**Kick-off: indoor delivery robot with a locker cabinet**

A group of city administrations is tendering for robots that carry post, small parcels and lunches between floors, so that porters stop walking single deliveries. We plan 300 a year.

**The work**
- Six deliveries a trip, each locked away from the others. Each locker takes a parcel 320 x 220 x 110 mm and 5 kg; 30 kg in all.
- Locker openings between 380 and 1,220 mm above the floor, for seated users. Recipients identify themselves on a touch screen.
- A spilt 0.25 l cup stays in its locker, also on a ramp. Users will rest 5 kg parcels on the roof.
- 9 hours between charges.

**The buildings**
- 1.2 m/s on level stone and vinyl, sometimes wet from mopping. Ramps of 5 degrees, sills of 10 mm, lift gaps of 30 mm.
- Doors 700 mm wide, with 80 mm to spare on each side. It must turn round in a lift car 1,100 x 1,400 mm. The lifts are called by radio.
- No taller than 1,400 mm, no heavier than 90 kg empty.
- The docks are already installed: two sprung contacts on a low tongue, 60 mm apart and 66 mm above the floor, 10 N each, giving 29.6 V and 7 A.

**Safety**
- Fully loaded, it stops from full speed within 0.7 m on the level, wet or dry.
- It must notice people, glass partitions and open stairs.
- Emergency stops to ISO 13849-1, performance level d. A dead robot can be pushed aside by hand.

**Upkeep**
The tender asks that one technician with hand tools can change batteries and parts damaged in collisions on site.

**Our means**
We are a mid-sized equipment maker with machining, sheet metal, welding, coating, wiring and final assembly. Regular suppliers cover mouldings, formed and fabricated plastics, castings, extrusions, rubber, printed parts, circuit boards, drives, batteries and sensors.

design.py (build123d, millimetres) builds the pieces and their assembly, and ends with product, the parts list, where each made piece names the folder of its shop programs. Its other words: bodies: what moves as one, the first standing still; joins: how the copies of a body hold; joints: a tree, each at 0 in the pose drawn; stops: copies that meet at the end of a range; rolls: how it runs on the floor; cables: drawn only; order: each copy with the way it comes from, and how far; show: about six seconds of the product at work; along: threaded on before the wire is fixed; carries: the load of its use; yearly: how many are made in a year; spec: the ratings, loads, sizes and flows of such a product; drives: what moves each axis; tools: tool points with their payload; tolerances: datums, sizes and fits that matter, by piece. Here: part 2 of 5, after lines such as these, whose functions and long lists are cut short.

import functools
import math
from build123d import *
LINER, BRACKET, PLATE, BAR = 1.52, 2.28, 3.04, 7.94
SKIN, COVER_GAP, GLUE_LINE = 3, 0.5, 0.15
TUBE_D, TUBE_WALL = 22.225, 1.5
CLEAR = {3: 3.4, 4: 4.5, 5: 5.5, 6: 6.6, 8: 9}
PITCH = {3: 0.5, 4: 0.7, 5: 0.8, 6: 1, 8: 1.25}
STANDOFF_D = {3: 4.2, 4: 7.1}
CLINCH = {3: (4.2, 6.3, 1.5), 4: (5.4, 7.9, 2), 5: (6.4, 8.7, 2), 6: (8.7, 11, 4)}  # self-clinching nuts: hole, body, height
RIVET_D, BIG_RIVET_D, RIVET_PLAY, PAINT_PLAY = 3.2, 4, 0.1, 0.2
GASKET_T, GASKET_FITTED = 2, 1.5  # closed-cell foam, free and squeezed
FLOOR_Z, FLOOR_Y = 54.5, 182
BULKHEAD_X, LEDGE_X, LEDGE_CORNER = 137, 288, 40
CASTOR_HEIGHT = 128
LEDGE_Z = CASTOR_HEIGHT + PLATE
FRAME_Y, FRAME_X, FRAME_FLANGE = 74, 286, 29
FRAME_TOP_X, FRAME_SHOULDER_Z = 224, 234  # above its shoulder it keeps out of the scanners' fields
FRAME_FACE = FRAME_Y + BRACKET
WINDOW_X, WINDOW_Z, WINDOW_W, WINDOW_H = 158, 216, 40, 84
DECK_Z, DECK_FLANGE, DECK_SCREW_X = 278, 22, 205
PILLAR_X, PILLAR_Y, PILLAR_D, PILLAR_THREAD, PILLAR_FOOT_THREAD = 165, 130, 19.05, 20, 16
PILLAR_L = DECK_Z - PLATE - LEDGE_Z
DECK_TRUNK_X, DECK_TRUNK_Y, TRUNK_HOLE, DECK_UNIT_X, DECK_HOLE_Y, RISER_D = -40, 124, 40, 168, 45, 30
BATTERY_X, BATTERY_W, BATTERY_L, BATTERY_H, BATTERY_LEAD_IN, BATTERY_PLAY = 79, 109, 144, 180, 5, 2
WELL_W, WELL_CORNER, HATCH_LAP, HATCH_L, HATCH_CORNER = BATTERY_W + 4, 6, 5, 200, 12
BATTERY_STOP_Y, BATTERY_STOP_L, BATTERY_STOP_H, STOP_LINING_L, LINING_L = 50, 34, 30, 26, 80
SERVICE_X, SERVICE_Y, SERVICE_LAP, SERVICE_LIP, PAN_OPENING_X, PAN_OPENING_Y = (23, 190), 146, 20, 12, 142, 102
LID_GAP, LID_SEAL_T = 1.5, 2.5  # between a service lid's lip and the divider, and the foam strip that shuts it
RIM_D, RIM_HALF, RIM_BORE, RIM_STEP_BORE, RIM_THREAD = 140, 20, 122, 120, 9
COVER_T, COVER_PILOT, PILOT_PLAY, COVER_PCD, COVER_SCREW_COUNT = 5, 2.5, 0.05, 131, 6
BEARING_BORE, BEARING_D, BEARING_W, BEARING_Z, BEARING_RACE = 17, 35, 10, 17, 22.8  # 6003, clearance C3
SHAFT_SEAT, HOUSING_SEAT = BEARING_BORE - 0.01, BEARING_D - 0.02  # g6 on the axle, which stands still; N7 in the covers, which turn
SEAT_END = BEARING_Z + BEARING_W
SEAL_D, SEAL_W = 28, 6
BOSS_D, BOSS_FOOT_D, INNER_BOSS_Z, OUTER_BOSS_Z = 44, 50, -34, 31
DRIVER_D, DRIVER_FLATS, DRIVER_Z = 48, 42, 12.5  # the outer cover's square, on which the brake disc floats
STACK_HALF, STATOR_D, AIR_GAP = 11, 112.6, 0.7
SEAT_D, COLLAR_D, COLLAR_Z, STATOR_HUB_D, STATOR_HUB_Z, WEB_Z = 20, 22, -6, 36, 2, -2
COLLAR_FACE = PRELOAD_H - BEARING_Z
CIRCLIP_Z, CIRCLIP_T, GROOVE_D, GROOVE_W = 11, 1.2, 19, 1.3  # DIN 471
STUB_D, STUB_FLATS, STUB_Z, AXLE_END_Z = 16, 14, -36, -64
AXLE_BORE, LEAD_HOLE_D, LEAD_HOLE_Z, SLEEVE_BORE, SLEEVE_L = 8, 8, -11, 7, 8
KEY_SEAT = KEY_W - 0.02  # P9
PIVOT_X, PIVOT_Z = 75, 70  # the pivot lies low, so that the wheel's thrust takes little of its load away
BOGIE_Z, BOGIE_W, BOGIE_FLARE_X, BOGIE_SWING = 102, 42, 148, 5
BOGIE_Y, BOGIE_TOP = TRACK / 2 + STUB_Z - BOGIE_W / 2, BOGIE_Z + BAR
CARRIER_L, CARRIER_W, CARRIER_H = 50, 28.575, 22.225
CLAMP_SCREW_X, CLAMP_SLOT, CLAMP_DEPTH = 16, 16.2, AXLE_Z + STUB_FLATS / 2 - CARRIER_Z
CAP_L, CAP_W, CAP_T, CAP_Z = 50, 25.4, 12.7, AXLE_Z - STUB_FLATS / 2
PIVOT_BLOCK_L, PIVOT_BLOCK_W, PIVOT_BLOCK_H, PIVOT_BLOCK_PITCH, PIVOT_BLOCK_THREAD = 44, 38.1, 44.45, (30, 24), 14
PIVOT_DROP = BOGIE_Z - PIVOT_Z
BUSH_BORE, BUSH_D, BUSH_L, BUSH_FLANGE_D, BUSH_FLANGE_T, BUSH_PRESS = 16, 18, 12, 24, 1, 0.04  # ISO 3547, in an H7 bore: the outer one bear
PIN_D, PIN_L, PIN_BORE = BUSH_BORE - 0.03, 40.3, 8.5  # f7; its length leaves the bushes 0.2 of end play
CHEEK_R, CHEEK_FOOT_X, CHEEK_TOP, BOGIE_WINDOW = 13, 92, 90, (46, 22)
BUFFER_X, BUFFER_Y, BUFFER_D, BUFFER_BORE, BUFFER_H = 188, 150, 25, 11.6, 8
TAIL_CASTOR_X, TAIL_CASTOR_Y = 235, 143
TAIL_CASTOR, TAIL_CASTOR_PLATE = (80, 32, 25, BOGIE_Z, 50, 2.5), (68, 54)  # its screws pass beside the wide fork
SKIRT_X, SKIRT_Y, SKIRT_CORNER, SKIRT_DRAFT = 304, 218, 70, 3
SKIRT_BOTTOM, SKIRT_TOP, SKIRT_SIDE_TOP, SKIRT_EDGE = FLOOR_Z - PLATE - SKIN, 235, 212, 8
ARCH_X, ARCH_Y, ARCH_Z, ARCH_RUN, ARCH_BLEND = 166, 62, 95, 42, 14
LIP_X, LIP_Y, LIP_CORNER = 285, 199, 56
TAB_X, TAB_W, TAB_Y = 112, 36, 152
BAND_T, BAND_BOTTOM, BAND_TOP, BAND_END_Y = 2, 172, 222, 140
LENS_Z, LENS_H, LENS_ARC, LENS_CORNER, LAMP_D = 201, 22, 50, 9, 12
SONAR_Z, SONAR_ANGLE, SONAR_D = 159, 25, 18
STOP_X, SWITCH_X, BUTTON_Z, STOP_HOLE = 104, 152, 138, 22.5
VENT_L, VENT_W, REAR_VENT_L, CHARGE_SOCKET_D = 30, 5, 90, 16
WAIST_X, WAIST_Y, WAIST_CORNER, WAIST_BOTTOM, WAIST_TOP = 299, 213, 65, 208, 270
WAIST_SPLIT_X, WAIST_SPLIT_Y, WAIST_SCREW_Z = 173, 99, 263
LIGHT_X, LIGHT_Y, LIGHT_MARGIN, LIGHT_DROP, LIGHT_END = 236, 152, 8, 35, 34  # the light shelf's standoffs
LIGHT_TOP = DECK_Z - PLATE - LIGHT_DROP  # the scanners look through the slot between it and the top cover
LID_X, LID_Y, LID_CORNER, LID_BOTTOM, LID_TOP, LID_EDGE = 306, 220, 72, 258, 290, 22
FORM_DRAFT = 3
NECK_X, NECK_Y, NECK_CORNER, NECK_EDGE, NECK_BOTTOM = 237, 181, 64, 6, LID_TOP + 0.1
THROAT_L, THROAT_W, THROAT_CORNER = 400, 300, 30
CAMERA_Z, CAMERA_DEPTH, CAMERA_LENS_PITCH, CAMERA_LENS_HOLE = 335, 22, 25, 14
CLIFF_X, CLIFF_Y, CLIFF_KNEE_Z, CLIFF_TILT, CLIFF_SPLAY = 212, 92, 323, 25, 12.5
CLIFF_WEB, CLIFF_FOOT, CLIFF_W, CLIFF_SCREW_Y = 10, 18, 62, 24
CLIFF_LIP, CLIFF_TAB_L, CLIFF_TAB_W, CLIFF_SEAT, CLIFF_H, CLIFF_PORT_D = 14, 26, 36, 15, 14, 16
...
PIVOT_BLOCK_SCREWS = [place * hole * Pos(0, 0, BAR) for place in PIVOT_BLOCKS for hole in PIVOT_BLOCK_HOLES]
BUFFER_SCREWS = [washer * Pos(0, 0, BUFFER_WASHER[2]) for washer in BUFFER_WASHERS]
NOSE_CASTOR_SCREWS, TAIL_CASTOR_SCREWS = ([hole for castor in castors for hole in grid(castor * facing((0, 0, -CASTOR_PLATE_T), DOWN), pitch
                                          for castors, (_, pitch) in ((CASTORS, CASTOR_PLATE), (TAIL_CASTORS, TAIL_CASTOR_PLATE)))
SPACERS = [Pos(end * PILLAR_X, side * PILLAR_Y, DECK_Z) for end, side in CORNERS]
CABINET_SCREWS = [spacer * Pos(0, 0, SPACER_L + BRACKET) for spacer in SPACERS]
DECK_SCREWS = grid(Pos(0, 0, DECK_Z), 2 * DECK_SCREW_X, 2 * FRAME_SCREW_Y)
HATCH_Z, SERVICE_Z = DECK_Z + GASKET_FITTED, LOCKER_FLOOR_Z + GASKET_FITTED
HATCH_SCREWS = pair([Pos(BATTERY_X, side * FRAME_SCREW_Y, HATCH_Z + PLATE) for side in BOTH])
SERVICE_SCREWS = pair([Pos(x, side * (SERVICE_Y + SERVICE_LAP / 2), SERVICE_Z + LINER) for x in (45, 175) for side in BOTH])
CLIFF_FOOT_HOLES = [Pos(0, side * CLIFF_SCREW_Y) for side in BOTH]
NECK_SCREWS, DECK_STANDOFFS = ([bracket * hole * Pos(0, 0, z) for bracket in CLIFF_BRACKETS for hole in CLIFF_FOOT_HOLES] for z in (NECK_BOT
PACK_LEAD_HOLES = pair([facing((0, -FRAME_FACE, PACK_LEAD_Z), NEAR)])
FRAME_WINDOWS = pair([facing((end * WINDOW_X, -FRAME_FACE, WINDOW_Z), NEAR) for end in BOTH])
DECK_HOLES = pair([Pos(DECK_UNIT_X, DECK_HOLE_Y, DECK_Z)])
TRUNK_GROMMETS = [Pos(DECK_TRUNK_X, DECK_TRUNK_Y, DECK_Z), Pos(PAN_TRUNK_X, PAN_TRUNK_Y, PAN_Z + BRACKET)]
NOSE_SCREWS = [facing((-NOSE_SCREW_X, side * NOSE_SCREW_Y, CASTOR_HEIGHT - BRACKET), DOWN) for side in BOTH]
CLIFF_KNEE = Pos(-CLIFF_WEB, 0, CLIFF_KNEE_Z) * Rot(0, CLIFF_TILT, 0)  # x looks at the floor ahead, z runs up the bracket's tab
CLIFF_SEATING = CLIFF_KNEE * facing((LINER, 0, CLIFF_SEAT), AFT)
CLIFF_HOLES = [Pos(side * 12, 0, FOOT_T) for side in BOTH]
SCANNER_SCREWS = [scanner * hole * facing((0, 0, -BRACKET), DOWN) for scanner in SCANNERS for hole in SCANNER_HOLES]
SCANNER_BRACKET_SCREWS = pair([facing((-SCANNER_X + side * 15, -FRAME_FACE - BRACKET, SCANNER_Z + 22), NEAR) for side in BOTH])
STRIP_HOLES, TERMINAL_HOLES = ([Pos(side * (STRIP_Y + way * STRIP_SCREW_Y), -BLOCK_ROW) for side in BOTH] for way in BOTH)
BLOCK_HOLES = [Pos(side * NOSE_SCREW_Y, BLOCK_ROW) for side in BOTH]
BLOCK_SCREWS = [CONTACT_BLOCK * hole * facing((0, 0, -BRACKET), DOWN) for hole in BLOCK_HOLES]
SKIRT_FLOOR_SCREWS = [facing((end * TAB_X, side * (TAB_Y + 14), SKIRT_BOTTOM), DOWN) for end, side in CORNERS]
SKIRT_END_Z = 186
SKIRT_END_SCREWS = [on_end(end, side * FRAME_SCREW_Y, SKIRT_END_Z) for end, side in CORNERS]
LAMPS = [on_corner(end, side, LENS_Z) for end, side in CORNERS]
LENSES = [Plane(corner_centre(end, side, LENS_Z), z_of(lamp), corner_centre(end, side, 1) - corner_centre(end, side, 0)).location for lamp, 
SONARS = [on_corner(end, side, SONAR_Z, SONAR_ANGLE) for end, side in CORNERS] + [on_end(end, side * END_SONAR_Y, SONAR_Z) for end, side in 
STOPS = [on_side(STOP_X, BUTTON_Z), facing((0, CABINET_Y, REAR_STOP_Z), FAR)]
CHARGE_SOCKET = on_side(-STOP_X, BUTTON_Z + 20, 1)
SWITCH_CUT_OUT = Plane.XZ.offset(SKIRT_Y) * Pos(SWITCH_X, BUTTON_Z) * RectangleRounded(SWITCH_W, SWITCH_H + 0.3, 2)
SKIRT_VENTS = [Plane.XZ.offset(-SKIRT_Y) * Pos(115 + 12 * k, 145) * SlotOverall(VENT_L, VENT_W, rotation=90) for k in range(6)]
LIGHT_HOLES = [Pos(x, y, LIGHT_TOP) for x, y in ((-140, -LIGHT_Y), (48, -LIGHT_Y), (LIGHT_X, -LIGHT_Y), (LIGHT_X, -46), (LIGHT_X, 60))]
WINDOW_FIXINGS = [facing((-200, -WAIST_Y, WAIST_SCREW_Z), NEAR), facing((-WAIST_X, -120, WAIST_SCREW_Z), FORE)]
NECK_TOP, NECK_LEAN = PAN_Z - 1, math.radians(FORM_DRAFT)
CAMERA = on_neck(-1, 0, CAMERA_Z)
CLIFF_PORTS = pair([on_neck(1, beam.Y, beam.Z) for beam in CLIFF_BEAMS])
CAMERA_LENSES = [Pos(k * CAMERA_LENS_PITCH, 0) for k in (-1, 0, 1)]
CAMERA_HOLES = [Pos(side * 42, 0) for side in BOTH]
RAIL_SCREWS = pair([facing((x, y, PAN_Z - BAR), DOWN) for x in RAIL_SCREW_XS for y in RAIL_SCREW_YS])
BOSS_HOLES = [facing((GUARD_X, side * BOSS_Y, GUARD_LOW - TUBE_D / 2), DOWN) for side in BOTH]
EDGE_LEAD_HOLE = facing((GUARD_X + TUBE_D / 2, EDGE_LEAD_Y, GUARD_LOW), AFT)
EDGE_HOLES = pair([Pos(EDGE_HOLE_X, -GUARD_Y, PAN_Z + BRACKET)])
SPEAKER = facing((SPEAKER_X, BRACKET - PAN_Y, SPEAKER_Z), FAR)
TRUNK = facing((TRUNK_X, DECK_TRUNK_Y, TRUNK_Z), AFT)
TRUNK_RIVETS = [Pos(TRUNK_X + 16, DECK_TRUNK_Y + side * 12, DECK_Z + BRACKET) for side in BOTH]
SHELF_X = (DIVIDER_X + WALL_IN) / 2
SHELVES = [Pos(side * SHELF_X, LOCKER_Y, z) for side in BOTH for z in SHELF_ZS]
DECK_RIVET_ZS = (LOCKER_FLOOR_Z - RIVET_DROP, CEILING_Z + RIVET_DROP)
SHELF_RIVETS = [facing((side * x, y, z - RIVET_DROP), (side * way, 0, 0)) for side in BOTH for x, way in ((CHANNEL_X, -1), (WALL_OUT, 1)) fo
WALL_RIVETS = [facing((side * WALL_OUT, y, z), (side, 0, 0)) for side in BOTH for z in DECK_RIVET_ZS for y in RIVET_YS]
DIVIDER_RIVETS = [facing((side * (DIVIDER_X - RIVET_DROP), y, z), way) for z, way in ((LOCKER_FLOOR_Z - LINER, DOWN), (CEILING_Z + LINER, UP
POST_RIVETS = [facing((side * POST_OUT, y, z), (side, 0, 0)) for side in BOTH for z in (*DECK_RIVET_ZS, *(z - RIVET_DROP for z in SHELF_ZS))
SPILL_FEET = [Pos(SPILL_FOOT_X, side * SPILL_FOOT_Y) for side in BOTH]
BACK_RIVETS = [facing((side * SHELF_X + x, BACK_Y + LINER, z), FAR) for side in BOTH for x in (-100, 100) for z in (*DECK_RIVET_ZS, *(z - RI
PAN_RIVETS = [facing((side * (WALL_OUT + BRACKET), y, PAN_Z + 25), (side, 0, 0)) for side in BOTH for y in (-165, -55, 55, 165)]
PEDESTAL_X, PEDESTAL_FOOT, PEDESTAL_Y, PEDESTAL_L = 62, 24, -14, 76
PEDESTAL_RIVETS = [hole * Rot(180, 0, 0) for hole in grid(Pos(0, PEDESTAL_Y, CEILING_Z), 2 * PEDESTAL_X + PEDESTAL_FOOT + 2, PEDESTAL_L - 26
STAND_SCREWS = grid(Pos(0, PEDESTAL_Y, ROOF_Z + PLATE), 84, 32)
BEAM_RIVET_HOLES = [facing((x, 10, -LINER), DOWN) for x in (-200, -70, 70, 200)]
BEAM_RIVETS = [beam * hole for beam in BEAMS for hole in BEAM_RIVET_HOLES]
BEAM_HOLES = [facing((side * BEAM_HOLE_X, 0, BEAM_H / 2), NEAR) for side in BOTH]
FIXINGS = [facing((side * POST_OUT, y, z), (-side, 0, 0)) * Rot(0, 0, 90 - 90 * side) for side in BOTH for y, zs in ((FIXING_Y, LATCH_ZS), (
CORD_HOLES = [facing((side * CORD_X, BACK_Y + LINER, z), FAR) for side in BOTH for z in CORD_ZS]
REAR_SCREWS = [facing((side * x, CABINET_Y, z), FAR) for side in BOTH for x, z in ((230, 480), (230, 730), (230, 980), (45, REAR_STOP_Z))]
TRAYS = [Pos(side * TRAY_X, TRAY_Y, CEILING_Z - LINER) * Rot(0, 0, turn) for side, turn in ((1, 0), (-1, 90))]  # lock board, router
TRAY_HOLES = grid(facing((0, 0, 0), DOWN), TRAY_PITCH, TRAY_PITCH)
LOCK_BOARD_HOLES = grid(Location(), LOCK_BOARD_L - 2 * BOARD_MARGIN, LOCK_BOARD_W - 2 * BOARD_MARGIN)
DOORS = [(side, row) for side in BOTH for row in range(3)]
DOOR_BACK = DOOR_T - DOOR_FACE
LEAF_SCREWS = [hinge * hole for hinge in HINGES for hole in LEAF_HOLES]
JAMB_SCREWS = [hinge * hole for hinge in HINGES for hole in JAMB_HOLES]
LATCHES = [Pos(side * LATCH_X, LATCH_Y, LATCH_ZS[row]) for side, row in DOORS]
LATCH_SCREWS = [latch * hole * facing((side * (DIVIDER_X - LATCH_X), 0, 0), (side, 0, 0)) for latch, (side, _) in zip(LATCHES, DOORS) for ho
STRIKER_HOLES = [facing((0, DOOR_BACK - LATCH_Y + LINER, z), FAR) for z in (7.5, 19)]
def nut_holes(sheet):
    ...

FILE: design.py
def make_side_frame():
    """A web that stands in the floor pan; its top flange carries the deck, its end tabs the skirt."""
    trough, top = BULKHEAD_X - PLATE, DECK_Z - PLATE - setback(BRACKET)
    tab_low, tab_high = ((SKIRT_X - skirt_back(z, SKIN + setback(BRACKET)), z) for z in (SKIRT_END_Z - 16, SKIRT_END_Z + 16))
    right = [(trough - 6, FLOOR_Z), (trough, FLOOR_Z + 6), (trough, LEDGE_Z), (FRAME_X, LEDGE_Z), (FRAME_X, tab_low[1] - 10), tab_low, tab_high, (FRAME_X, tab_high[1] + 10),
             (FRAME_X, FRAME_SHOULDER_Z, 5), (FRAME_TOP_X, FRAME_SHOULDER_Z, 3), (FRAME_TOP_X, top)]
    with BuildPart() as frame:
        extrude(Plane.XZ.offset(FRAME_Y) * outline(right + [(-x, *rest) for x, *rest in right[::-1]]), BRACKET)
        flange((5 - FRAME_TOP_X, -FRAME_Y, top), (FRAME_TOP_X - 5, -FRAME_Y, top), UP, NEAR, FRAME_FLANGE, BRACKET)
        for end in BOTH:
            low, high = (Vector(end * x, -FRAME_Y, z) for x, z in (tab_low, tab_high))
            step = (high - low).normalized()
            flange(low + step, high - step, (end * END_NORMAL.X, 0, END_NORMAL.Z), NEAR, FRAME_FLANGE, BRACKET)
        with BuildSketch(*(Plane(window) for window in FRAME_WINDOWS[:2])):
            SlotOverall(WINDOW_H, WINDOW_W, rotation=90)
        with BuildSketch(Plane.XZ.offset(FRAME_FACE)):  # lightening windows
            with Locations((0, 170)), GridLocations(180, 0, 2, 1):
                RectangleRounded(46, 150, 12)
        extrude(amount=-BRACKET, mode=Mode.SUBTRACT)
        holes(PACK_LEAD_HOLES[:1], RISER_D)
        nut_holes("Side frame")
    return frame.part


def make_battery_stop():
    """A channel between the packs, on each side of their plugs; its bends lead them into their wells."""
    x, top = BATTERY_X - BATTERY_W / 2 - BATTERY_PLAY, FLOOR_Z + BATTERY_STOP_H
    with BuildPart() as stop:
        extrude(Plane.XZ * bent_section([(x, FLOOR_Z), (x, top), (-x, top), (-x, FLOOR_Z)], BRACKET), BATTERY_STOP_L / 2, both=True)
    return stop.part


def make_bogie_cheek():
    """Welded to the floor and the bulkhead, on a jig that holds all four holes in line and each pair a pin's length apart."""
    wall, nose = BULKHEAD_X - PLATE, PIVOT_X - CHEEK_R
    corners = [(CHEEK_FOOT_X, FLOOR_Z), (wall - 6, FLOOR_Z), (wall, FLOOR_Z + 6), (wall, CHEEK_TOP), (nose, PIVOT_Z + CHEEK_R, 10), (nose, PIVOT_Z - CHEEK_R, 10)]
    with BuildPart() as cheek:
        extrude(Plane.XZ * outline(corners), PLATE / 2, both=True)
        holes([facing((PIVOT_X, 0, PIVOT_Z), NEAR)], CLEAR[8])
    return cheek.part


def make_scanner_bracket():
    under = SCANNER_Z - BRACKET
    with BuildPart() as bracket:
        extrude(Plane.YZ.offset(-SCANNER_X) * bent_section([(-SCANNER_Y - 26, under), (-FRAME_FACE, under), (-FRAME_FACE, SCANNER_Z + 32)], BRACKET), 27, both=True)
        fillet(bracket.edges().filter_by(Axis.Z).group_by(Axis.Y)[0], 24)
        holes(SCANNER_BRACKET_SCREWS, CLEAR[4])
        holes(SCANNER_SCREWS, CLEAR[3])
    return bracket.part


def make_cliff_bracket():
    """Lies askew under two of the neck's screws; its leaning tab aims a cliff sensor."""
    foot, tip = NECK_BOTTOM + SKIN, (CLIFF_KNEE * Pos(0, 0, CLIFF_TAB_L)).position
    with BuildPart() as bracket:
        extrude(Plane.XZ * bent_section([(tip.X, tip.Z), (-CLIFF_WEB, CLIFF_KNEE_Z), (-CLIFF_WEB, foot), (CLIFF_FOOT - CLIFF_WEB, foot)], LINER), CLIFF_W / 2, both=True)
        fillet(bracket.edges().filter_by(Axis.Z).group_by(Axis.X)[-1], 6)
        for side in BOTH:
            block(-CLIFF_WEB, CLIFF_FOOT, side * CLIFF_TAB_W / 2, side * CLIFF_W, foot + CLIFF_LIP, NECK_TOP, Mode.SUBTRACT)
        holes([hole * Pos(0, 0, foot) for hole in CLIFF_FOOT_HOLES], CLEAR[4])
        holes([CLIFF_SEATING * hole for hole in CLIFF_HOLES], CLINCH[3][0])
    return bracket.part


def make_nose_bracket():
    """Ends above the terminals, 8 clear of all that is live."""
    with BuildPart() as bracket:
        extrude(Plane.XZ * bent_section([(28 - NOSE_X, CASTOR_HEIGHT), (-NOSE_X, CASTOR_HEIGHT), (-NOSE_X, CONTACT_Z + 3)], BRACKET), NOSE_W / 2, both=True)
        holes(NOSE_SCREWS + BLOCK_SCREWS, CLEAR[4])
    return bracket.part


def make_contact_block():
    """One screw clamps each strip to it; the other clamps the lug to the strip through a brass sleeve, with no plastic between."""
    with BuildPart() as insulator:
        Box(BLOCK_W, BLOCK_H, BLOCK_T, align=ON_FACE)
        with Locations((0, -BLOCK_ROW, BLOCK_T)):
            Box(BLOCK_W, STRIP_GROOVE, 2 * STRIP_SINK, mode=Mode.SUBTRACT)
        holes(STRIP_HOLES, CLEAR[4], BLOCK_T)
        holes(TERMINAL_HOLES, TERMINAL_SLEEVE[0] + 0.4, BLOCK_T)
        holes(BLOCK_HOLES, 4, BLOCK_T)
    return insulator.part


def make_charging_strip():
    with BuildPart() as strip:
        Box(STRIP_L, STRIP_W, STRIP_T, align=ON_FACE)
        holes([Pos(side * STRIP_SCREW_Y, 0) for side in BOTH], 4)
    return strip.part


def make_deck():
    with BuildPart() as deck:
        tray((0, 0, DECK_Z), 2 * (WAIST_X - SKIN), 2 * (WAIST_Y - SKIN), DOWN, [DECK_FLANGE] * 4, PLATE, WAIST_CORNER - 6)
        with BuildSketch(Plane.XY.offset(DECK_Z)):
            with GridLocations(2 * BATTERY_X, 0, 2, 1):
                RectangleRounded(WELL_W, 2 * FRAME_Y, WELL_CORNER)
        extrude(amount=-PLATE, mode=Mode.SUBTRACT)
        holes(TRUNK_GROMMETS[:1], TRUNK_HOLE)
        holes(DECK_HOLES, RISER_D)
        holes(TRUNK_RIVETS, BIG_RIVET_D + RIVET_PLAY)
        holes(SPACERS, CLEAR[8])
        holes(DECK_SCREWS + HATCH_SCREWS, CLEAR[5] + 0.5)
        holes(DECK_STANDOFFS, STANDOFF_D[4])
        nut_holes("Deck")
    return deck.part


def hatch_outline():
    with BuildSketch() as plan:
        with Locations((BATTERY_X, 0)):
            RectangleRounded(WELL_W + 2 * HATCH_LAP, HATCH_L, HATCH_CORNER)
    return Pos(0, 0, HATCH_Z) * plan.sketch


def make_battery_hatch():
    """Laps its well all round, on a gasket."""
    with BuildPart() as hatch:
        extrude(hatch_outline(), PLATE, dir=UP)
        holes(HATCH_SCREWS, CLEAR[5] + 0.5)
    return hatch.part


def make_hatch_gasket():
    with BuildPart() as gasket:
        extrude(hatch_outline(), GASKET_T, dir=DOWN)
        with BuildSketch(Plane.XY.offset(HATCH_Z)):
            with Locations((BATTERY_X, 0)):
                RectangleRounded(WELL_W, 2 * FRAME_Y, WELL_CORNER)
        extrude(amount=-GASKET_T, mode=Mode.SUBTRACT)
        holes(HATCH_SCREWS, CLEAR[5] + 0.5)
    return gasket.part


def blind_thread(place, d, depth):
    """A tapped hole from place inward, with the tap drill's run-on and point."""
    core, pitch = d - PITCH[d], PITCH[d]
    end = depth + 3 * pitch
    section = outline([(0, 0), (0, -end - 0.3 * core), (core / 2, -end), (core / 2, -depth), (d / 2, -depth), (d / 2, 0)])
    revolve(place * (Plane.XZ * section), Axis(place.position, z_of(place)), mode=Mode.SUBTRACT)


def make_pillar():
    with BuildPart() as pillar:
        disc(PILLAR_D, 0, PILLAR_L)
        chamfer(pillar.edges().filter_by(GeomType.CIRCLE), 0.5)
        blind_thread(Pos(0, 0, PILLAR_L), 8, PILLAR_THREAD)
        blind_thread(Rot(180, 0, 0), 6, PILLAR_FOOT_THREAD)
    return pillar.part


def make_cabinet_spacer():
    """Hexagon bar: its stud clamps the deck to a pillar, its spigot locates the cabinet pan."""
    with BuildPart() as spacer:
        with BuildSketch():
            RegularPolygon(SPACER_FLATS / 2, 6, major_radius=False)
        extrude(amount=SPACER_L)
        turned([(0, -SPACER_STUD), (6.4, -SPACER_STUD), (8, 0.8 - SPACER_STUD), (8, -STUD_RELIEF), (STUD_RELIEF_D, -STUD_RELIEF), (STUD_RELIEF_D, 0), (0, 0)])
        turned([(0, SPACER_L), (SPIGOT_D, SPACER_L), (SPIGOT_D, SPACER_L + SPIGOT_L - 0.5), (SPIGOT_D - 1, SPACER_L + SPIGOT_L), (0, SPACER_L + SPIGOT_L)])
        blind_thread(Pos(0, 0, SPACER_L + SPIGOT_L), 8, SPACER_THREAD)
    return spacer.part


# ---- Hub wheel and suspension

def make_axle():
    """Fixed and hollow: the leads come in at the clamped end and out by the cross hole; the stator and the brake are keyed on, behind a circlip."""
    with BuildPart() as axle:
        turned([(0, AXLE_END_Z), (STUB_D - 1, AXLE_END_Z), (STUB_D, AXLE_END_Z + 0.5), (STUB_D, STUB_Z), (SHAFT_SEAT, STUB_Z + 1), (SHAFT_SEAT, COLLAR_FACE), (COLLAR_D, COLLAR_FACE),
                (COLLAR_D, COLLAR_Z), (SEAT_D, COLLAR_Z), (SEAT_D, CIRCLIP_Z), (GROOVE_D, CIRCLIP_Z), (GROOVE_D, CIRCLIP_Z + GROOVE_W), (SEAT_D, CIRCLIP_Z + GROOVE_W),
                (SEAT_D, BEARING_Z - 0.5), (SEAT_D - 1, BEARING_Z), (SHAFT_SEAT, BEARING_Z), (SHAFT_SEAT, SEAT_END - 0.5), (SHAFT_SEAT - 1, SEAT_END), (0, SEAT_END)])
        bore_end = LEAD_HOLE_Z + LEAD_HOLE_D / 2
        revolve(Plane.XZ * outline([(0, AXLE_END_Z), (AXLE_BORE / 2, AXLE_END_Z), (AXLE_BORE / 2, bore_end), (0, bore_end + 0.3 * AXLE_BORE)]), Axis.Z, mode=Mode.SUBTRACT)
        for side in BOTH:
            block(-STUB_D, STUB_D, side * STUB_FLATS / 2, side * STUB_D, AXLE_END_Z, STUB_Z, Mode.SUBTRACT)
        with BuildSketch(Plane.XZ):
            with Locations((0, LEAD_HOLE_Z)):
                Circle(LEAD_HOLE_D / 2)
        extrude(amount=-COLLAR_D, mode=Mode.SUBTRACT)
        add(make_key(KEY_SEAT), mode=Mode.SUBTRACT)
    return axle.part


def make_rim():
    """The steel ring that carries the magnets against a shoulder, the tyre and both covers."""
    with BuildPart() as rim:
        turned([(RIM_STEP_BORE + 1, -RIM_HALF), (RIM_D - 1, -RIM_HALF), (RIM_D, 0.5 - RIM_HALF), (RIM_D, RIM_HALF - 0.5), (RIM_D - 1, RIM_HALF), (RIM_BORE + 1, RIM_HALF),
                (RIM_BORE, RIM_HALF - 0.5), (RIM_BORE, -STACK_HALF), (RIM_STEP_BORE, -STACK_HALF), (RIM_STEP_BORE, 0.5 - RIM_HALF)])
        for turn in (0, 180):
            for hole in COVER_HOLES:
                blind_thread(Rot(turn, 0, 0) * hole * Pos(0, 0, RIM_HALF), 4, RIM_THREAD)
    return rim.part


def cover_inside(pilot, boss, boss_end):
    """The inner side of a wheel cover from its bearing seat out to its rim, as (diameter, distance from the wheel's middle)."""
    tip, seat = RIM_HALF - COVER_PILOT, pilot - PILOT_PLAY
    return [(HOUSING_SEAT, SEAT_END), (HOUSING_SEAT, boss_end + 0.5), (HOUSING_SEAT + 1, boss_end), (boss, boss_end), (boss, RIM_HALF), (pilot - 8, RIM_HALF), (pilot - 8, tip),
            (seat - 1, tip), (seat, tip + 0.5), (seat, RIM_HALF), (RIM_D - 1, RIM_HALF), (RIM_D - 1, RIM_HALF + COVER_T - 0.5), (RIM_D - 2, RIM_HALF + COVER_T), (BOSS_FOOT_D, RIM_HALF + COVER_T)]


def make_inner_cover():
    """Holds the inner bearing and the shaft seal; z runs inboard."""
    with BuildPart() as cover:
        turned([*cover_inside(RIM_STEP_BORE, BOSS_D, BEARING_Z), (BOSS_D, -INNER_BOSS_Z), (SEAL_D + 1, -INNER_BOSS_Z), (SEAL_D, -INNER_BOSS_Z - 0.5), (SEAL_D, SEAT_END)])
        holes(COVER_HOLES, CLEAR[4], 30)
    return cover.part


def driver_square(play=0.0):
    with BuildSketch() as square:
        Circle(DRIVER_D / 2 + play)
        Rectangle(DRIVER_FLATS + 2 * play, DRIVER_FLATS + 2 * play, mode=Mode.INTERSECT)
    return square.sketch


def make_outer_cover():
    """Closed; holds the outer bearing against a shoulder, and turns the brake disc by the flats of its boss."""
    with BuildPart() as cover:
        turned([*cover_inside(RIM_BORE, DRIVER_D, DRIVER_Z), (BOSS_D, OUTER_BOSS_Z), (0, OUTER_BOSS_Z), (0, SEAT_END + 1), (SEAL_D, SEAT_END + 1), (SEAL_D, SEAT_END)])
        with BuildSketch(Plane.XY.offset(DRIVER_Z)):
            Circle(DRIVER_D / 2 + 1)
            add(driver_square(), mode=Mode.SUBTRACT)
        extrude(amount=RIM_HALF - DRIVER_Z, mode=Mode.SUBTRACT)
        holes(COVER_HOLES, CLEAR[4], 30)
    return cover.part


def make_bogie_arm():
    """A flat bar on the pivot block, with the wheel carrier under its nose end and the tail castor under the other; the block's four holes are plain, the others tapped."""
    nose, inner, outer, pad = -CARRIER_L / 2, BOGIE_W / 2 - BOGIE_Y, -BOGIE_W / 2 - BOGIE_Y, TAIL_CASTOR_PLATE[0] / 2 + 2
    corners = [(nose, inner, 4), (nose, outer, 4), (BOGIE_FLARE_X, outer, 20), (BUFFER_X - BUFFER_D / 2, -TAIL_CASTOR_Y - pad, 20), (TAIL_CASTOR_X + pad, -TAIL_CASTOR_Y - pad, 8),
               (TAIL_CASTOR_X + pad, pad - TAIL_CASTOR_Y, 8), (TAIL_CASTOR_X - pad, pad - TAIL_CASTOR_Y, 20), (BOGIE_FLARE_X, inner, 20)]
    with BuildPart() as arm:
        extrude(outline(corners), BAR / 2, both=True)
        for screws, d in ((CLAMP_SCREWS + BUFFER_SCREWS + TAIL_CASTOR_SCREWS, 6), (PIVOT_BLOCK_SCREWS, CLEAR[6])):
            holes([Pos(screw.position.X, screw.position.Y) for screw in screws if screw.position.Y < 0], d)
    return arm.part


def make_pivot_block():
    """Holds a flanged bush in each end of its bore."""
    with BuildPart() as housing:
        with Locations((0, 0, PIVOT_DROP)):
            Box(PIVOT_BLOCK_L, PIVOT_BLOCK_W, PIVOT_BLOCK_H, align=UNDER_FACE)
        holes([facing((0, 0, 0), NEAR)], BUSH_D, PIVOT_BLOCK_W)
        chamfer(housing.edges().filter_by(GeomType.CIRCLE), 1)
        for hole in PIVOT_BLOCK_HOLES:
            blind_thread(hole, 6, PIVOT_BLOCK_THREAD)
    return housing.part


def make_pivot_pin():
    """Hollow; its screw clamps it between the two cheeks, and the bogie turns on it."""
    with BuildPart() as pin:
        disc(PIN_D, -PIN_L / 2, PIN_L / 2)
        chamfer(pin.edges().filter_by(GeomType.CIRCLE), 0.5)
        disc(PIN_BORE, -PIN_L / 2, PIN_L / 2, Mode.SUBTRACT)
    return pin.part


def make_carrier():
    """Lies under the bogie arm; the cap's screws pass through it into the arm, and clamp the axle's flats in its slot."""
    with BuildPart() as carrier:
        Box(CARRIER_L, CARRIER_W, CARRIER_H, align=ON_FACE)
        Box(CLAMP_SLOT, CARRIER_W, CLAMP_DEPTH, align=ON_FACE, mode=Mode.SUBTRACT)
        holes([Pos(side * CLAMP_SCREW_X, 0) for side in BOTH], CLEAR[6], CARRIER_H)
    return carrier.part


def make_clamp_cap():
    with BuildPart() as cap:
        Box(CAP_L, CAP_W, CAP_T, align=UNDER_FACE)
        holes([Pos(side * CLAMP_SCREW_X, 0) for side in BOTH], CLEAR[6], CAP_T)
    return cap.part


def make_ring(outside, bore, height):
    with BuildPart() as ring:
        disc(outside, 0, height)
        disc(bore, 0, height, Mode.SUBTRACT)
    return ring.part


# ---- Base covers

def skirt_wall(inset, bottom, top):
    """All that lies within the skirt's leaning wall, inset under its outside."""
    with BuildPart() as wall:
        for plane, half, mode in ((Plane.XZ, SKIRT_X, Mode.ADD), (Plane.YZ, SKIRT_Y, Mode.INTERSECT)):
            right = [(half - skirt_back(z, inset), z) for z in (bottom, top)]
            extrude(plane * outline(right + [(-x, z) for x, z in right[::-1]]), 2 * SKIRT_X, both=True, mode=mode)
        fillet(wall.edges().group_by(Axis.Z)[1], SKIRT_CORNER - inset)
    return wall.part

@functools.cache
def skirt_body(inset, top):
    """The tub that both skirts are cut from; its floor rises in an arch over each castor."""
    low, high = SKIRT_BOTTOM + inset, ARCH_Z + inset
    shift = inset * math.tan(math.atan2(high - low, ARCH_RUN) / 2)
    with BuildPart() as arches:
        for plane, start, mode in ((Plane.XZ, ARCH_X - shift, Mode.ADD), (Plane.YZ, ARCH_Y - shift, Mode.INTERSECT)):
            half = [(start, low, ARCH_BLEND - inset), (start + ARCH_RUN, high, ARCH_BLEND + inset), (400, high)]
            extrude(plane * outline([(-400, 0), (400, 0), *half[::-1], *((-x, *rest) for x, *rest in half)]), 400, both=True, mode=mode)
    with BuildPart() as body:
        add(skirt_wall(inset, 10, top))
        add(arches.part, mode=Mode.SUBTRACT)
        walls = body.faces().filter_by(lambda face: top - 1 < face.bounding_box().max.Z and face.bounding_box().size.Z > 10)
        fillet(walls.edges().filter_by(lambda edge: edge.bounding_box().max.Z < high + 1), SKIRT_EDGE - inset)
    return body.part


def skirt_opening():
    """Corners of the floor opening of the door-side skirt, from the tail to the nose: a narrow lip stays, with two screw tabs."""
    half = [(LIP_X, -LIP_Y, LIP_CORNER), (TAB_X + TAB_W / 2, -LIP_Y, 8), (TAB_X + TAB_W / 2, -TAB_Y, 6), (TAB_X - TAB_W / 2, -TAB_Y, 6), (TAB_X - TAB_W / 2, -LIP_Y, 8)]
    return half + [(-x, y, radius) for x, y, radius in half[::-1]]


NOSE_NOTCH_Y, NOSE_NOTCH_Z = BLOCK_W / 2 + 2, CONTACT_Z + BLOCK_H / 2 + 2


@functools.cache
def skirt_half():
    with BuildPart() as skirt:
        add(skirt_body(0, SKIRT_TOP))
        add(skirt_body(SKIN, SKIRT_TOP + 1), mode=Mode.SUBTRACT)
        split(bisect_by=Plane.XZ.offset(COVER_GAP / 2))
        extrude(outline([(LIP_X, 10), (-LIP_X, 10), *skirt_opening()[::-1]]), NOSE_NOTCH_Z + 5, dir=UP, mode=Mode.SUBTRACT)
        block(-SKIRT_X, -NOSE_X, -NOSE_NOTCH_Y, 1, 0, NOSE_NOTCH_Z, Mode.SUBTRACT)  # for the charging strips
        block(-SKIRT_X - 1, SKIRT_X + 1, -SKIRT_Y - 1, -BAND_END_Y, SKIRT_SIDE_TOP, SKIRT_TOP, Mode.SUBTRACT)
        holes(SKIRT_FLOOR_SCREWS[:2] + SKIRT_END_SCREWS[:2], CLEAR[4] + 1)
        holes(LAMPS[:2], LAMP_D)
        holes([sonar for sonar in SONARS if sonar.position.Y < 0], SONAR_D)
    return skirt.part


def make_near_skirt():
    with BuildPart() as skirt:
        add(skirt_half())
        holes(STOPS[:1], STOP_HOLE)
        extrude(SWITCH_CUT_OUT, 12, dir=FAR, mode=Mode.SUBTRACT)
    return skirt.part


def make_far_skirt():
    with BuildPart() as skirt:
        add(skirt_half())
        mirror(about=Plane.XZ, mode=Mode.REPLACE)
        holes([CHARGE_SOCKET], CHARGE_SOCKET_D)
        for vent in SKIRT_VENTS:
            extrude(vent, 12, dir=NEAR, mode=Mode.SUBTRACT)
    return skirt.part


def lens_sector(inner, outer, play):
    """A rounded patch of a corner's wall, about z, with its middle on x."""
    arc = LENS_ARC - math.degrees(2 * play / SKIRT_CORNER)
    with BuildPart() as sector:
        with BuildSketch(Plane.XZ.rotated((0, 0, -arc / 2))):
            with Locations(((inner + outer) / 2, 0)):
                Rectangle(outer - inner, LENS_H - 2 * play)
        revolve(axis=Axis.Z, revolution_arc=arc)
        fillet(sector.edges().filter_by(lambda edge: abs(edge.length - (outer - inner)) < 0.01), LENS_CORNER - play)
    return sector.part


def make_lamp_lens():
    with BuildPart() as lens:
        add(lens_sector(SKIRT_CORNER, SKIRT_CORNER + BAND_T, 0.4))
    return lens.part


def make_base_band():
    """The black rubbing band along a side and round its two corners, with a window for each lamp."""
    with BuildPart() as band:
        add(skirt_wall(-BAND_T, BAND_BOTTOM, BAND_TOP))
        add(skirt_wall(0, BAND_BOTTOM - 1, BAND_TOP + 1), mode=Mode.SUBTRACT)
        split(bisect_by=Plane.XZ.offset(BAND_END_Y - 4))
        for lens in LENSES[:2]:
            add(lens * lens_sector(SKIRT_CORNER - 2, SKIRT_CORNER + BAND_T + 2, 0), mode=Mode.SUBTRACT)
    return band.part


def waist_strip(points, inset, t, bottom, top):
    extrude(Pos(0, 0, bottom) * bent_section(points, t, WAIST_CORNER - inset - t), top - bottom, dir=UP)


def make_light_strip():
    """The blue diffuser along a side and round one corner, cemented under its shelf."""
    with BuildPart() as strip:
        waist_strip([(0.5 - WAIST_SPLIT_X, -WAIST_Y), (WAIST_X, -WAIST_Y), (WAIST_X, WAIST_SPLIT_Y - 0.5)], 0, SKIN, WAIST_BOTTOM, LIGHT_TOP - SKIN)
    return strip.part


def make_light_shelf():
    """The blue floor of the scanners' slot; it glows with the strip, and hangs from the deck on standoffs behind the scanners' fields."""
    x0, x1, y0, y1 = 0.5 - WAIST_SPLIT_X, LIGHT_X - LIGHT_MARGIN, LIGHT_MARGIN - LIGHT_Y, WAIST_SPLIT_Y - 0.5
    with BuildPart() as shelf:
        extrude(Pos(0, 0, LIGHT_TOP) * outline([(x0, -WAIST_Y), (WAIST_X, -WAIST_Y, WAIST_CORNER), (WAIST_X, y1), (x1, y1, LIGHT_END), (x1, y0, 20), (x0, y0, LIGHT_END)]), SKIN, dir=DOWN)
        holes(LIGHT_HOLES, CLEAR[4] + 0.5)
    return shelf.part


def make_scanner_window():
    """Black acrylic of the grade that passes infrared; with the open slot at both its ends, each scanner has its full 270 degrees."""
    with BuildPart() as window:
        waist_strip([(-WAIST_X, -WAIST_SPLIT_Y - 0.5), (-WAIST_X, -WAIST_Y), (-WAIST_SPLIT_X - 0.5, -WAIST_Y)], 0, SKIN, WAIST_BOTTOM, WAIST_TOP)
        holes(WINDOW_FIXINGS, CLEAR[3] + 0.8)
    return window.part


# Formed covers: the plane of the rim, length, width, corner radius, depth, edge radius
LID_FORM = (Plane.XY.offset(LID_BOTTOM), 2 * LID_X, 2 * LID_Y, LID_CORNER, LID_TOP - LID_BOTTOM, LID_EDGE)
NECK_FORM = (Plane((0, 0, NECK_TOP), AFT, DOWN), 2 * NECK_X, 2 * NECK_Y, NECK_CORNER, NECK_TOP - NECK_BOTTOM, NECK_EDGE)
BEZEL_FORM, REAR_FORM = ((Plane((0, side * (CABINET_Y - BEZEL_DEPTH), (CABINET_BOTTOM + ROOF_Z) / 2), AFT, (0, side, 0)), 2 * CABINET_X, ROOF_Z - CABINET_BOTTOM, CABINET_CORNER, BEZEL_DEPTH, BEZEL_EDGE) for side in BOTH)
HOUSING_FORM = (Plane((0, 0, -GLASS_T), AFT, DOWN), SCREEN_W, SCREEN_H, SCREEN_CORNER, SCREEN_T - GLASS_T, 8)


def cut_throat():
    with BuildSketch(Plane.XY.offset(LID_TOP)) as throat:
        RectangleRounded(THROAT_L, THROAT_W, THROAT_CORNER)
    extrude(throat.sketch, 2 * SKIN, both=True, mode=Mode.SUBTRACT)
    holes(NECK_SCREWS, CLEAR[4] + 1)


def make_top_cover():
    with BuildPart() as cover:
        shell(LID_FORM)
        cut_throat()
    return cover.part


def make_neck():
    with BuildPart() as neck:
        shell(NECK_FORM)
        cut_throat()
        holes([CAMERA * lens for lens in CAMERA_LENSES], CAMERA_LENS_HOLE)
        holes([CAMERA * hole for hole in CAMERA_HOLES], CLEAR[3])
        holes(CLIFF_PORTS, CLIFF_PORT_D)
    return neck.part


# ---- Guards

LOOP_PATH = [(TUBE_X, -GUARD_Y, GUARD_TOP), (GUARD_X, -GUARD_Y, GUARD_TOP), (GUARD_X, -GUARD_Y, GUARD_LOW), (GUARD_X, GUARD_Y, GUARD_LOW), (GUARD_X, GUARD_Y, GUARD_HIGH), (GUARD_X, CLOSER_L - GUARD_Y, GUARD_HIGH)]
LOOP_RADII = [GUARD_TOP_BEND, GUARD_BEND, GUARD_BEND, GUARD_BEND]
UPRIGHT_PATH = [(TUBE_X, UPRIGHT_Y, GUARD_TOP), (GUARD_X, UPRIGHT_Y, GUARD_TOP), (GUARD_X, UPRIGHT_Y, GUARD_HIGH + COPE)]
RUNG_L = UPRIGHT_Y + GUARD_Y


def rounded_corners(points, radii):
    """For each corner of a path: where its bend starts and ends, and the ways in and out."""
    points, bends = [Vector(point) for point in points], []
    for before, corner, after, radius in zip(points, points[1:], points[2:], radii):
        way_in, way_out = (corner - before).normalized(), (after - corner).normalized()
        cut = radius * math.tan(math.radians(way_in.get_angle(way_out)) / 2)
        bends.append((corner - way_in * cut, corner + way_out * cut, way_in, way_out))
    return bends


def bent_path(points, radii):
    with BuildLine() as path:
        at = points[0]
        for start, end, way_in, _ in rounded_corners(points, radii):
            Line(at, start)
            TangentArc(start, end, tangent=way_in)
            at = end
        Line(at, points[-1])
    return path.wire()


def bent_tube(points, radii):
    with BuildSketch(Plane(points[0], z_dir=Vector(points[1]) - Vector(points[0]))) as section:
        Circle(TUBE_D / 2)
        Circle(TUBE_D / 2 - TUBE_WALL, mode=Mode.SUBTRACT)
    sweep(section.sketch, bent_path(points, radii))


def make_guard_loop():
    """Comes down from the cabinet, runs the length of the guard and turns back toward its own leg."""
    with BuildPart() as loop:
        bent_tube(LOOP_PATH, LOOP_RADII)
        holes(BOSS_HOLES, BOSS_SPIGOT_D + 0.1, 6)
        holes([EDGE_LEAD_HOLE], EDGE_LEAD_D, 5)  # for the contact edge's lead
    return loop.part


def make_guard_upright():
    with BuildPart() as upright:
        bent_tube(UPRIGHT_PATH, LOOP_RADII[:1])
        holes([facing((GUARD_X, UPRIGHT_Y, GUARD_HIGH), FAR)], COPE_D, TUBE_D)
    return upright.part


def make_guard_rung():
    with BuildPart() as rung:
        bent_tube([(0, COPE - RUNG_L / 2, 0), (0, RUNG_L / 2 - COPE, 0)], [])
        holes([Pos(0, side * RUNG_L / 2) for side in BOTH], COPE_D, TUBE_D)
    return rung.part


def make_guard_stub():
    """Closes the loop on its leg; the butt weld is dressed flush."""
    with BuildPart() as stub:
        bent_tube([(0, COPE, 0), (0, CLOSER_L, 0)], [])
        holes([Location()], COPE_D, TUBE_D)
    return stub.part


def make_guard_rail():
    """Screwed on from below, in two rows, so that a bent guard is changed from outside."""
    with BuildPart() as rail:
        with BuildSketch(Plane.XY.offset(PAN_Z)):
            with Locations((RAIL_X + RAIL_W / 2, 0)):
                RectangleRounded(RAIL_W, RAIL_L, 4)
        extrude(amount=-BAR)
        holes(RAIL_SCREWS, CLEAR[6], 12)
    return rail.part


def make_castor_boss():
    top = CASTOR_BOSS_L + BOSS_SPIGOT_L
    with BuildPart() as boss:
        turned([(8, 0), (CASTOR_BOSS_D - 1, 0), (CASTOR_BOSS_D, 0.5), (CASTOR_BOSS_D, CASTOR_BOSS_L), (BOSS_SPIGOT_D, CASTOR_BOSS_L), (BOSS_SPIGOT_D, top - 0.5), (BOSS_SPIGOT_D - 1, top), (8, top)])
    return boss.part


# ---- Locker carcass

def rivet_holes(places, d=RIVET_D):
    holes(places, d + RIVET_PLAY, 7)


def make_cabinet_pan():
    with BuildPart() as pan:
        tray((0, 0, PAN_Z), 2 * (WALL_OUT + BRACKET), 2 * PAN_Y, UP, [PAN_FRONT, PAN_FLANGE, PAN_FLANGE, PAN_FLANGE], BRACKET)
        holes(CABINET_SCREWS, SPIGOT_D + 0.6)
        with BuildSketch(Plane.XY.offset(PAN_Z)):  # the way to the batteries and the trunk plug
            RectangleRounded(2 * PAN_OPENING_X, 2 * PAN_OPENING_Y, 12)
        extrude(amount=BRACKET, mode=Mode.SUBTRACT)
        holes(TRUNK_GROMMETS[1:], TRUNK_HOLE)
        holes(EDGE_HOLES, EDGE_HOLE_D)
        rivet_holes(PAN_RIVETS, BIG_RIVET_D)
        nut_holes("Cabinet pan")
        holes([SPEAKER, *(SPEAKER * Rot(0, 0, 60 * k) * Pos(10, 0) for k in range(6))], 7)
    return pan.part


def make_trunk_bracket():
    """Stands on the deck, with the socket at which the cabinet is unplugged from the base."""
    back = TRUNK_X - BRACKET
    with BuildPart() as bracket:
        extrude(Plane.XZ.offset(-DECK_TRUNK_Y) * bent_section([(back, TRUNK_Z + 20), (back, DECK_Z), (back + 28, DECK_Z)], BRACKET), 20, both=True)
        fillet(bracket.edges().filter_by(Axis.X).group_by(Axis.Z)[-1], 12)
        holes([TRUNK], TRUNK_THREAD + 0.4)
        rivet_holes(TRUNK_RIVETS, BIG_RIVET_D)
    return bracket.part


def cut_hinge_notches(x, t):
    """The hinges' necks swing through these."""
    with BuildSketch(Plane.YZ.offset(x)) as notches:
        with Locations(*((HINGE_Y, z) for row in HINGE_ZS for z in row)):
            RectangleRounded(2 * GOOSE_R + 4, GOOSE_H + 4, 2)
    extrude(notches.sketch, t, mode=Mode.SUBTRACT)


def make_side_wall():
    low, high = PAN_Z + setback(BRACKET) + 1, CEILING_Z + LIP
    with BuildPart() as wall:
        extrude(Plane.YZ.offset(WALL_IN) * outline([(FRONT_Y, low, 3), (BACK_Y, low, 3), (BACK_Y, high, 3), (FRONT_Y, high, 3)]), LINER)
        rivet_holes(SHELF_RIVETS + WALL_RIVETS)
        rivet_holes(PAN_RIVETS + POST_RIVETS, BIG_RIVET_D)
        holes(JAMB_SCREWS + FIXINGS, CLEAR[4] + 0.5)
        cut_hinge_notches(WALL_IN, LINER)
    return wall.part


def make_hinge_post():
    """Doubles the side wall's front edge under the jambs, and takes a push on an open door into the floor, the shelves and the ceiling."""
    low, high, back = DECK_RIVET_ZS[0] - POST_RUN_ON, CEILING_Z + LIP, FRONT_Y + POST_W
    with BuildPart() as post:
        extrude(Plane.YZ.offset(WALL_OUT) * outline([(FRONT_Y, low, 3), (back, low, 3), (back, high, 3), (FRONT_Y, high, 3)]), PLATE)
        rivet_holes(POST_RIVETS, BIG_RIVET_D)
        holes(SHELF_RIVETS + WALL_RIVETS, 2.5 * RIVET_D)  # these clear the heads of the wall's own rivets
        holes(JAMB_SCREWS + FIXINGS, CLEAR[4] + 0.5)
        cut_hinge_notches(WALL_OUT, PLATE)
    return post.part


def make_right_divider():
    """One wall of the latch channel; its front flange is broken at each latch, which comes out that way with its plug."""
    front, low, high = FRONT_Y + setback(LINER), LOCKER_FLOOR_Z + setback(LINER), CEILING_Z - setback(LINER)
    breaks = [low + 0.5, *(z + side * (LATCH_H / 2 + 1) for z in LATCH_ZS for side in BOTH), high - 0.5]
    with BuildPart() as divider:
        block(CHANNEL_X, DIVIDER_X, front, BACK_Y, low, high)
        for z0, z1 in zip(breaks[::2], breaks[1::2]):
            flange((DIVIDER_X, front, z0), (DIVIDER_X, front, z1), NEAR, FORE, DIVIDER_X - 1, LINER)
        for z, out in ((low, DOWN), (high, UP)):
            for y in DIVIDER_TABS:
                flange((DIVIDER_X, y - 35, z), (DIVIDER_X, y + 35, z), out, FORE, DIVIDER_X - 1, LINER)
        rivet_holes(SHELF_RIVETS + DIVIDER_RIVETS)
        holes(LATCH_SCREWS, CLEAR[4] + 0.5)
    return divider.part


def make_left_divider():
    with BuildPart() as divider:
        add(make_right_divider())
        mirror(about=Plane.YZ, mode=Mode.REPLACE)
    return divider.part


def make_shelf():
    """Serves either column; the spill tray's feet drop into the outer two of its four large holes."""
    with BuildPart() as shelf:
        tray((0, 0, 0), WALL_IN - DIVIDER_X, LOCKER_DEPTH, DOWN, [LIP] * 4, LINER)
        rivet_holes([SHELVES[0].inverse() * rivet for rivet in SHELF_RIVETS + BACK_RIVETS])
        rivet_holes([place.inverse() * rivet for place in SHELVES[::2] for rivet in POST_RIVETS], BIG_RIVET_D)
        holes(grid(Pos(0, -LOCKER_Y), 2 * SPILL_FOOT_X, 2 * SPILL_FOOT_Y), SPILL_FOOT_HOLE)
    return shelf.part


def make_locker_floor():
    with BuildPart() as floor:
        tray((0, LOCKER_Y, LOCKER_FLOOR_Z), 2 * WALL_IN, LOCKER_DEPTH, DOWN, [LIP] * 4, LINER)
        rivet_holes(WALL_RIVETS + DIVIDER_RIVETS + BACK_RIVETS)
        rivet_holes(POST_RIVETS, BIG_RIVET_D)
        holes([Pos(0, RISER_Y, LOCKER_FLOOR_Z)], RISER_D)
        with BuildSketch(Plane.XY.offset(LOCKER_FLOOR_Z)):  # each opening shows a battery hatch and two of the cabinet's screws
            with GridLocations(sum(SERVICE_X), 0, 2, 1):
                RectangleRounded(SERVICE_X[1] - SERVICE_X[0], 2 * SERVICE_Y, 6)
        extrude(amount=-LINER, mode=Mode.SUBTRACT)
        nut_holes("Locker floor")
    return floor.part


def make_service_lid():
    """The floor of a bottom locker; its lip stiffens the edge along the divider, presses on the seal there, and is its grip."""
    x0, x1, y = DIVIDER_X + LID_GAP + setback(LINER), SERVICE_X[1] + SERVICE_LAP, SERVICE_Y + SERVICE_LAP
    with BuildPart() as lid:
        extrude(Pos(0, 0, SERVICE_Z) * outline([(x0, -y), (x1, -y, 8), (x1, y, 8), (x0, y)]), LINER, dir=UP)
        flange((x0, 0.5 - y, SERVICE_Z), (x0, y - 0.5, SERVICE_Z), FORE, UP, SERVICE_LIP, LINER)
        holes(SERVICE_SCREWS, CLEAR[4] + 0.5)
    return lid.part


def make_lid_gasket():
    """Lies under the service lid's three laps; its ends butt on the seal along the divider."""
    x0, x1, y = DIVIDER_X + LID_SEAL_T, SERVICE_X[1] + SERVICE_LAP, SERVICE_Y + SERVICE_LAP
    half = [(x0, SERVICE_Y, 1), (x0, y, 1), (x1, y, 8)]
    with BuildPart() as gasket:
        corners = [(SERVICE_X[1], SERVICE_Y, 6), *half]
        extrude(Pos(0, 0, SERVICE_Z) * outline(corners + [(x, -y, radius) for x, y, radius in corners[::-1]]), GASKET_T, dir=DOWN)
        holes(SERVICE_SCREWS, CLEAR[4] + 0.5)
    return gasket.part


SPILL_FORM = (Plane((0, 0, SPILL_H), AFT, DOWN), SPILL_W, SPILL_L, SPILL_CORNER, SPILL_H, SPILL_EDGE)


def make_spill_tray():
    """Keeps a spilt drink in its locker, and lifts out to be emptied. On a shelf its two feet locate it; on a service lid its dimples do, over the screws' heads."""
    dimples, run = [Pos(screw.position.X - SHELF_X, screw.position.Y) for screw in SERVICE_SCREWS[:4]], DIMPLE_H / math.tan(math.radians(DIMPLE_SLOPE))
    with BuildPart() as spill_tray:
        shell(SPILL_FORM, SPILL_T)
        holes(dimples + SPILL_FEET, DIMPLE_BLEND_D, SPILL_T)
        for places, z in ((dimples, DIMPLE_H), (SPILL_FEET, -DIMPLE_H)):
            section = Plane.XZ * bent_section([(0, z), (DIMPLE_D / 2, z), (DIMPLE_D / 2 + run, 0), (DIMPLE_BLEND_D / 2, 0)], SPILL_T, SPILL_T)
            for place in places:
                revolve(place * section, Axis(place.position, UP))
    return spill_tray.part


def make_ceiling():
    with BuildPart() as ceiling:
        tray((0, LOCKER_Y, CEILING_Z), 2 * WALL_IN, LOCKER_DEPTH, UP, [LIP] * 4, LINER)
        rivet_holes(WALL_RIVETS + DIVIDER_RIVETS + BACK_RIVETS + BEAM_RIVETS)
        rivet_holes(PEDESTAL_RIVETS + POST_RIVETS, BIG_RIVET_D)
        holes([Pos(0, y, CEILING_Z) for y in (RISER_Y, LEAD_RISER_Y)], RISER_D)
        with BuildSketch(*(Plane(place) for place in TRAYS)):
            RectangleRounded(TRAY_OPENING, TRAY_OPENING, 10)
        extrude(amount=2 * LINER, mode=Mode.SUBTRACT)
        nut_holes("Ceiling")
    return ceiling.part


def make_roof_beam():
    """A channel on the ceiling; the roof lies 1 above it, and bears on it under a hand or a parcel."""
    with BuildPart() as beam:
        extrude(Plane.YZ * bent_section([(BEAM_FLANGE, BEAM_H), (0, BEAM_H), (0, 0), (BEAM_FLANGE, 0)], LINER), BEAM_L / 2, both=True)
        rivet_holes(BEAM_RIVET_HOLES)
        holes(BEAM_HOLES, BEAM_HOLE_D, 4)
    return beam.part


def make_board_tray():
    """Carries the lock board or the router, and comes down into a top locker with it."""
    with BuildPart() as plate:
        with BuildSketch():
            RectangleRounded(TRAY_SIZE, TRAY_SIZE, 8)
        extrude(amount=LINER)
        holes(TRAY_HOLES, CLEAR[4] + 0.5)
        holes(LOCK_BOARD_HOLES, STANDOFF_D[3])
    return plate.part


def make_back_wall():
    """Goes on last, when the latch channel is wired and the hood is screwed on."""
    with BuildPart() as wall:
        with BuildSketch(Plane.XZ.offset(-BACK_Y)):
            with Locations((0, (LOCKER_FLOOR_Z + CEILING_Z) / 2)):
                RectangleRounded(2 * WALL_OUT, CEILING_Z - LOCKER_FLOOR_Z + 2 * LIP, 3)
        extrude(amount=-LINER)
        rivet_holes(BACK_RIVETS)
        holes(REAR_SCREWS, STANDOFF_D[4], 30)
        holes(CORD_HOLES, 4)  # the latches' release cords end behind the rear cover
        with BuildSketch(Plane.XZ.offset(-BACK_Y)):  # the way to the rising cables, and room for the buttons
            for low, high in CHANNEL_WINDOWS:
                with Locations((0, (low + high) / 2)):
                    RectangleRounded(2 * CHANNEL_X - 6, high - low, 5)
        extrude(amount=-LINER, mode=Mode.SUBTRACT)
    return wall.part


def make_pedestal():
    """Carries the screen stand through the roof."""
    foot, top = CEILING_Z + LINER, ROOF_Z - SKIN - BRACKET
    right = [(PEDESTAL_X - BRACKET, top), (PEDESTAL_X - BRACKET, foot), (PEDESTAL_X + PEDESTAL_FOOT, foot)]
    with BuildPart() as pedestal:
        extrude(Plane.XZ.offset(-PEDESTAL_Y) * bent_section([(-x, z) for x, z in right[::-1]] + right, BRACKET), PEDESTAL_L / 2, both=True)
        rivet_holes(PEDESTAL_RIVETS, BIG_RIVET_D)
        nut_holes("Pedestal")
    return pedestal.part


# ---- Doors

def door_edges(row):
    return SEAMS[row] + DOOR_GAP / 2, SEAMS[row + 1] - DOOR_GAP / 2


def door_pan(row):
    """A right door about the height of its middle, flanged at top, bottom and latch side; the top row's outer corner is round."""
    low, high = door_edges(row)
    z, x, y = (high - low) / 2 - setback(LINER), DOOR_GAP / 2 + setback(LINER), -DOOR_FACE
    corner = DOOR_CORNER if row == 2 else 0
    with BuildPart() as pan:
        extrude(Plane.XZ.offset(DOOR_FACE) * outline([(x, -z), (DOOR_X, -z), (DOOR_X, z, corner) if corner else (DOOR_X, z), (x, z)]), -LINER)
        flange((x, y, 0.5 - z), (x, y, z - 0.5), FORE, FAR, DOOR_T, LINER)
        flange((x + 0.5, y, -z), (DOOR_X - 6, y, -z), DOWN, FAR, DOOR_T, LINER)
        flange((x + 0.5, y, z), (DOOR_X - max(6, corner + 0.5), y, z), UP, FAR, DOOR_T, LINER)
    return pan.part


def make_bottom_door():
    return door_pan(0)


def make_middle_door():
    return door_pan(1)


def make_top_right_door():
    return door_pan(2)


def make_top_left_door():
    with BuildPart() as pan:
        add(door_pan(2))
        mirror(about=Plane.YZ, mode=Mode.REPLACE)
    return pan.part


def door_panel(row):
    """The inner panel that is welded into a door and takes its hinges and striker; it is turned over for a left door."""
    low, high = (z + way * LINER for z, way in zip(door_edges(row), (1, -1)))
    x0, x1 = DOOR_GAP / 2 + LINER, HINGE_X - GOOSE_R - 2
    with BuildPart() as panel:
        extrude(Plane.XZ * outline([(x0, low, 2), (x1, low, 2), (x1, high, 38 if row == 2 else 2), (x0, high, 2)]), DOOR_PANEL_T / 2, both=True)
        door = DOORS.index((1, row))
        lift = Pos(0, DOOR_PANEL_T / 2 - DOOR_BACK)
        holes([lift * hole for hole in LEAF_SCREWS[4 * door:4 * door + 4]], CLEAR[4] + 0.5)
        rivet_holes([lift * LATCHES[door] * hole for hole in STRIKER_HOLES], RIVET_D + PAINT_PLAY)
    return panel.part


def make_bottom_door_panel():
    return door_panel(0)


def make_middle_door_panel():
    return door_panel(1)


def make_top_door_panel():
    return door_panel(2)


def make_striker():
    back, under = DOOR_BACK - LATCH_Y, -LINER / 2 - STRIKER_DROP
    with BuildPart() as striker:
        extrude(Plane.YZ * bent_section([(back, STRIKER_LEG), (back, under), (BOLT_Y + 11, under)], LINER), STRIKER_W / 2, both=True)
        with BuildSketch():
            with Locations((0, BOLT_Y + 2.1)):
                RectangleRounded(7.4, 8, 0.8)
        extrude(amount=LINER + STRIKER_DROP, both=True, mode=Mode.SUBTRACT)
        rivet_holes(STRIKER_HOLES)
    return striker.part


# ---- Cabinet skins and screen

def hood_skin():
    """Roof and sides in one piece."""
    with BuildPart() as hood:
        section = bent_section([(CABINET_X, HOOD_BOTTOM), (CABINET_X, ROOF_Z), (-CABINET_X, ROOF_Z), (-CABINET_X, HOOD_BOTTOM)], SKIN, CABINET_CORNER - SKIN)
        extrude(Plane.XZ.offset(CABINET_Y - BEZEL_DEPTH - GLUE_LINE) * section, 2 * (CABINET_Y - BEZEL_DEPTH) - GLUE_LINE - COVER_GAP, dir=FAR)
        holes(STAND_SCREWS, STAND_SPACER_D + 2)
        holes([Pos(0, SCREEN_LEAD_Y, ROOF_Z)], 20)
    return hood.part


def make_hood():
    """Each side has a seam level with the doors' lower edge, and one at the foot of the roof's corner; they are engraved"""
    with BuildPart() as hood:
        add(hood_skin())
        with Locations(*((side * CABINET_X, 0, z) for side in BOTH for z in SIDE_SEAM_ZS)):
            Box(2 * SIDE_SEAM_DEPTH, 2 * CABINET_Y, SIDE_SEAM_W, mode=Mode.SUBTRACT)
    return hood.part


def fixing_section():
    """Corners (forward, inward) of a fixing block, bevelled to the bezel's draft ahead of the seam."""
    half, seam = FIXING_W / 2, FIXING_Y + CABINET_Y - BEZEL_DEPTH
    return [(-half, -FIXING_T), (seam, -FIXING_T), (half, (half - seam) * math.tan(math.radians(FORM_DRAFT)) - FIXING_T), (half, 0), (-half, 0)]
